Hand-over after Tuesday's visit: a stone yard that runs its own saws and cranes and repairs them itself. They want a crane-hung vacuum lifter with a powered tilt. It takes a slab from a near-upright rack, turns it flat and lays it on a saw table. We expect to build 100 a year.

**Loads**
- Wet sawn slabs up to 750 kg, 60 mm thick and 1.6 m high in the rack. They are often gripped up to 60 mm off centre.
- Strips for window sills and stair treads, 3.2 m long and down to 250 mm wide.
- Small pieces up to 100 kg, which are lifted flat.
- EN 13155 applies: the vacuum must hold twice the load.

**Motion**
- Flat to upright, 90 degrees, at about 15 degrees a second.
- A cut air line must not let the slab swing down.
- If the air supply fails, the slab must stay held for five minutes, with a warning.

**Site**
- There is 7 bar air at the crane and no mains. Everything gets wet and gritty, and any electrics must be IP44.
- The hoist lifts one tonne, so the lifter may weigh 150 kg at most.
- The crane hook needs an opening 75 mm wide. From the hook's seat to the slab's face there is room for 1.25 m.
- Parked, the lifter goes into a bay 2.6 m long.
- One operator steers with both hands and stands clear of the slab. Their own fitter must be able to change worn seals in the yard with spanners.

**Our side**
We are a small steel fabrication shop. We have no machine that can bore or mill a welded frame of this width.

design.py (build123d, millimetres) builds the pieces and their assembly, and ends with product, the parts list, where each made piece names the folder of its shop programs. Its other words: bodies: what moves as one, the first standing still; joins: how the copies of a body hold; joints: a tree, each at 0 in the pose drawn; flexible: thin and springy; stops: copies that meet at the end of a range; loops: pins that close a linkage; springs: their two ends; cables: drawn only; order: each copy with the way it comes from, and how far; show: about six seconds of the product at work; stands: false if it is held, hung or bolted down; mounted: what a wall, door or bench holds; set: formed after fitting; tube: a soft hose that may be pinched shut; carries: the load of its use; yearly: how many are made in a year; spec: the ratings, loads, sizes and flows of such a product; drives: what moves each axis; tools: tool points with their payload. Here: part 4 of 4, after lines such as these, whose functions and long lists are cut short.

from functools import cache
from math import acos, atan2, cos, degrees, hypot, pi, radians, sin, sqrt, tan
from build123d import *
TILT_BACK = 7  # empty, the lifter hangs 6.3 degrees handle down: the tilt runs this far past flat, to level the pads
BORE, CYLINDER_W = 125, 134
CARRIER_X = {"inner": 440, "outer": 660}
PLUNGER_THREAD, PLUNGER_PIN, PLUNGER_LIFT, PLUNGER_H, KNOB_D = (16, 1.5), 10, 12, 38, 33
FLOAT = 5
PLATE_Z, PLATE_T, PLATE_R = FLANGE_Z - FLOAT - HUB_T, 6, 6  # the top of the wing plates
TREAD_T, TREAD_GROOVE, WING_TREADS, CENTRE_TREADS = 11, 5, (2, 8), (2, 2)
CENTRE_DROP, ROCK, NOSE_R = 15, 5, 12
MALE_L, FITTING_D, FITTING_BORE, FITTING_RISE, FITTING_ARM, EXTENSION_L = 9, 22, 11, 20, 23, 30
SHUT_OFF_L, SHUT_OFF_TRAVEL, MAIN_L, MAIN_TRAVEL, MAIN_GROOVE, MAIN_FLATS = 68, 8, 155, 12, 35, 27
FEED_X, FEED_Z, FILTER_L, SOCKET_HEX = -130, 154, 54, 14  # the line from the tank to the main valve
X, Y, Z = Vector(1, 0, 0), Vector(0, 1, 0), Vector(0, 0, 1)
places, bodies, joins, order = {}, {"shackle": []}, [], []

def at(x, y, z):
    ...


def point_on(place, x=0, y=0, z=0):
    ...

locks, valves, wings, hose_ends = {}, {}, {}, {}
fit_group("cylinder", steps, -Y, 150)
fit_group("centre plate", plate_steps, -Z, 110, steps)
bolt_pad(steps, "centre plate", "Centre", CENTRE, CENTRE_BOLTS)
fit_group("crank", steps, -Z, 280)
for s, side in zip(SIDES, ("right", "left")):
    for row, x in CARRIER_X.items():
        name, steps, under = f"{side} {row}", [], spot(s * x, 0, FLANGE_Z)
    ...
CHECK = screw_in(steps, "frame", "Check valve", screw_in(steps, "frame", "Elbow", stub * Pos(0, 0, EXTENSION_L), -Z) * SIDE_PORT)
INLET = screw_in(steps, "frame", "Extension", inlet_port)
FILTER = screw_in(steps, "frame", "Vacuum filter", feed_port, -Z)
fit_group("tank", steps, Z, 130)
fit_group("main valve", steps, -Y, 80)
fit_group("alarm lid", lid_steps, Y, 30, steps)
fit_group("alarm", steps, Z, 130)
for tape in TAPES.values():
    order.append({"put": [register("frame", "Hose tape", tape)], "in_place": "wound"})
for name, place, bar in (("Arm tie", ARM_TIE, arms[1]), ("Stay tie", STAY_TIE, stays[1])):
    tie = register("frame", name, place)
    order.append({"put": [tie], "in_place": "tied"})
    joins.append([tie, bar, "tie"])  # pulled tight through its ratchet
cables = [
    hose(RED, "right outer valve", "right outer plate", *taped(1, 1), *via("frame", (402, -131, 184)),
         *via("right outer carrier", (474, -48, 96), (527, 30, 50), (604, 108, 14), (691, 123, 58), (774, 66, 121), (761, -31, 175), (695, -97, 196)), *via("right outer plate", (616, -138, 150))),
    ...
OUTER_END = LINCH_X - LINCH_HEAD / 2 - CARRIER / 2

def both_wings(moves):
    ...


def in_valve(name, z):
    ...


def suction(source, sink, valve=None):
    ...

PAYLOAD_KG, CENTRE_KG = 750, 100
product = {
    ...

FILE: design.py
    "tools": [{"on": "Beam-1", "at": at(0, 0, PLATE_Z - PLATE_T - TREAD_T), "payload_kg": PAYLOAD_KG}],  # in the plane of the wing pads
    "cables": cables,
    "order": order,
    "show": [
        {"move": {"tilt lever": 15}, "seconds": 0.2},
        {"move": {"tilt": 90}, "seconds": 1.4},
        {"move": {"tilt lever": -15, "swing": 3}, "seconds": 0.4},
        {"move": {"tilt": -TILT_BACK, "swing": 0}, "seconds": 1.4},
        {"move": {"tilt lever": 0, "tilt": 0, "release guard": PLUNGER_LIFT}, "seconds": 0.2},
        {"move": {"main valve": MAIN_TRAVEL, **both_wings({"outer slide lock": PLUNGER_LIFT})}, "seconds": 0.3},
        {"move": both_wings({"outer slide": OUTER_END - CARRIER_X["outer"]}), "seconds": 1},
        {"move": both_wings({"outer slide lock": 0, "outer swivel lock": PLUNGER_LIFT, "inner swivel lock": PLUNGER_LIFT}), "seconds": 0.2},
        {"move": both_wings({"outer plate.turn": 90, "inner plate.turn": 90}), "seconds": 1},
        {"move": both_wings({"outer swivel lock": 0, "inner swivel lock": 0}), "seconds": 0.2},
        {"move": {"main valve": 0, **both_wings({"outer plate.slide": FLOAT, "inner plate.slide": FLOAT})}, "seconds": 0.3},
        {"move": {"release guard": 0, "centre plate.slide": CENTRE_DROP / 2, **both_wings({"outer plate.slide": 0, "inner plate.slide": 0})}, "seconds": 0.2},
    ],
    "carries": [{"on": [wing["steel"] for wing in wings.values()], "newtons": round(PAYLOAD_KG * 9.81)}],
    "stands": False,
    "mounted": ["Shackle-1"],  # it hangs on a crane's hook
    "spec": {
        "grams": 117000,
        "volts": 12,
        "ip": 44,
        "work": [{"drive": "stroke", "by": "fluid", "out": "tilt", "travel": 90 + TILT_BACK, "newtons": 890000, "rated": round(0.7 * pi * BORE ** 2 / 4)}],
        "loads": [{"on": "Centre plate-1", "newtons": round(CENTRE_KG * 9.81), "way": -Z}, {"in": "Tank tube-1", "bar": 0.9}],  # the ejector's deepest vacuum
        "flows": [
            suction(in_valve("main valve", MAIN_L - 20), in_valve("main valve", 20), "main valve"),
            suction(point_on(FILTER, z=FILTER_L / 2), point_on(CHECK, z=20)),
            *[suction(in_valve(name, SHUT_OFF_L - 20), point_on(INLET, z=EXTENSION_L / 2), name) for name in ("right inner valve", "left outer valve", "centre valve")],
        ],
    },
}
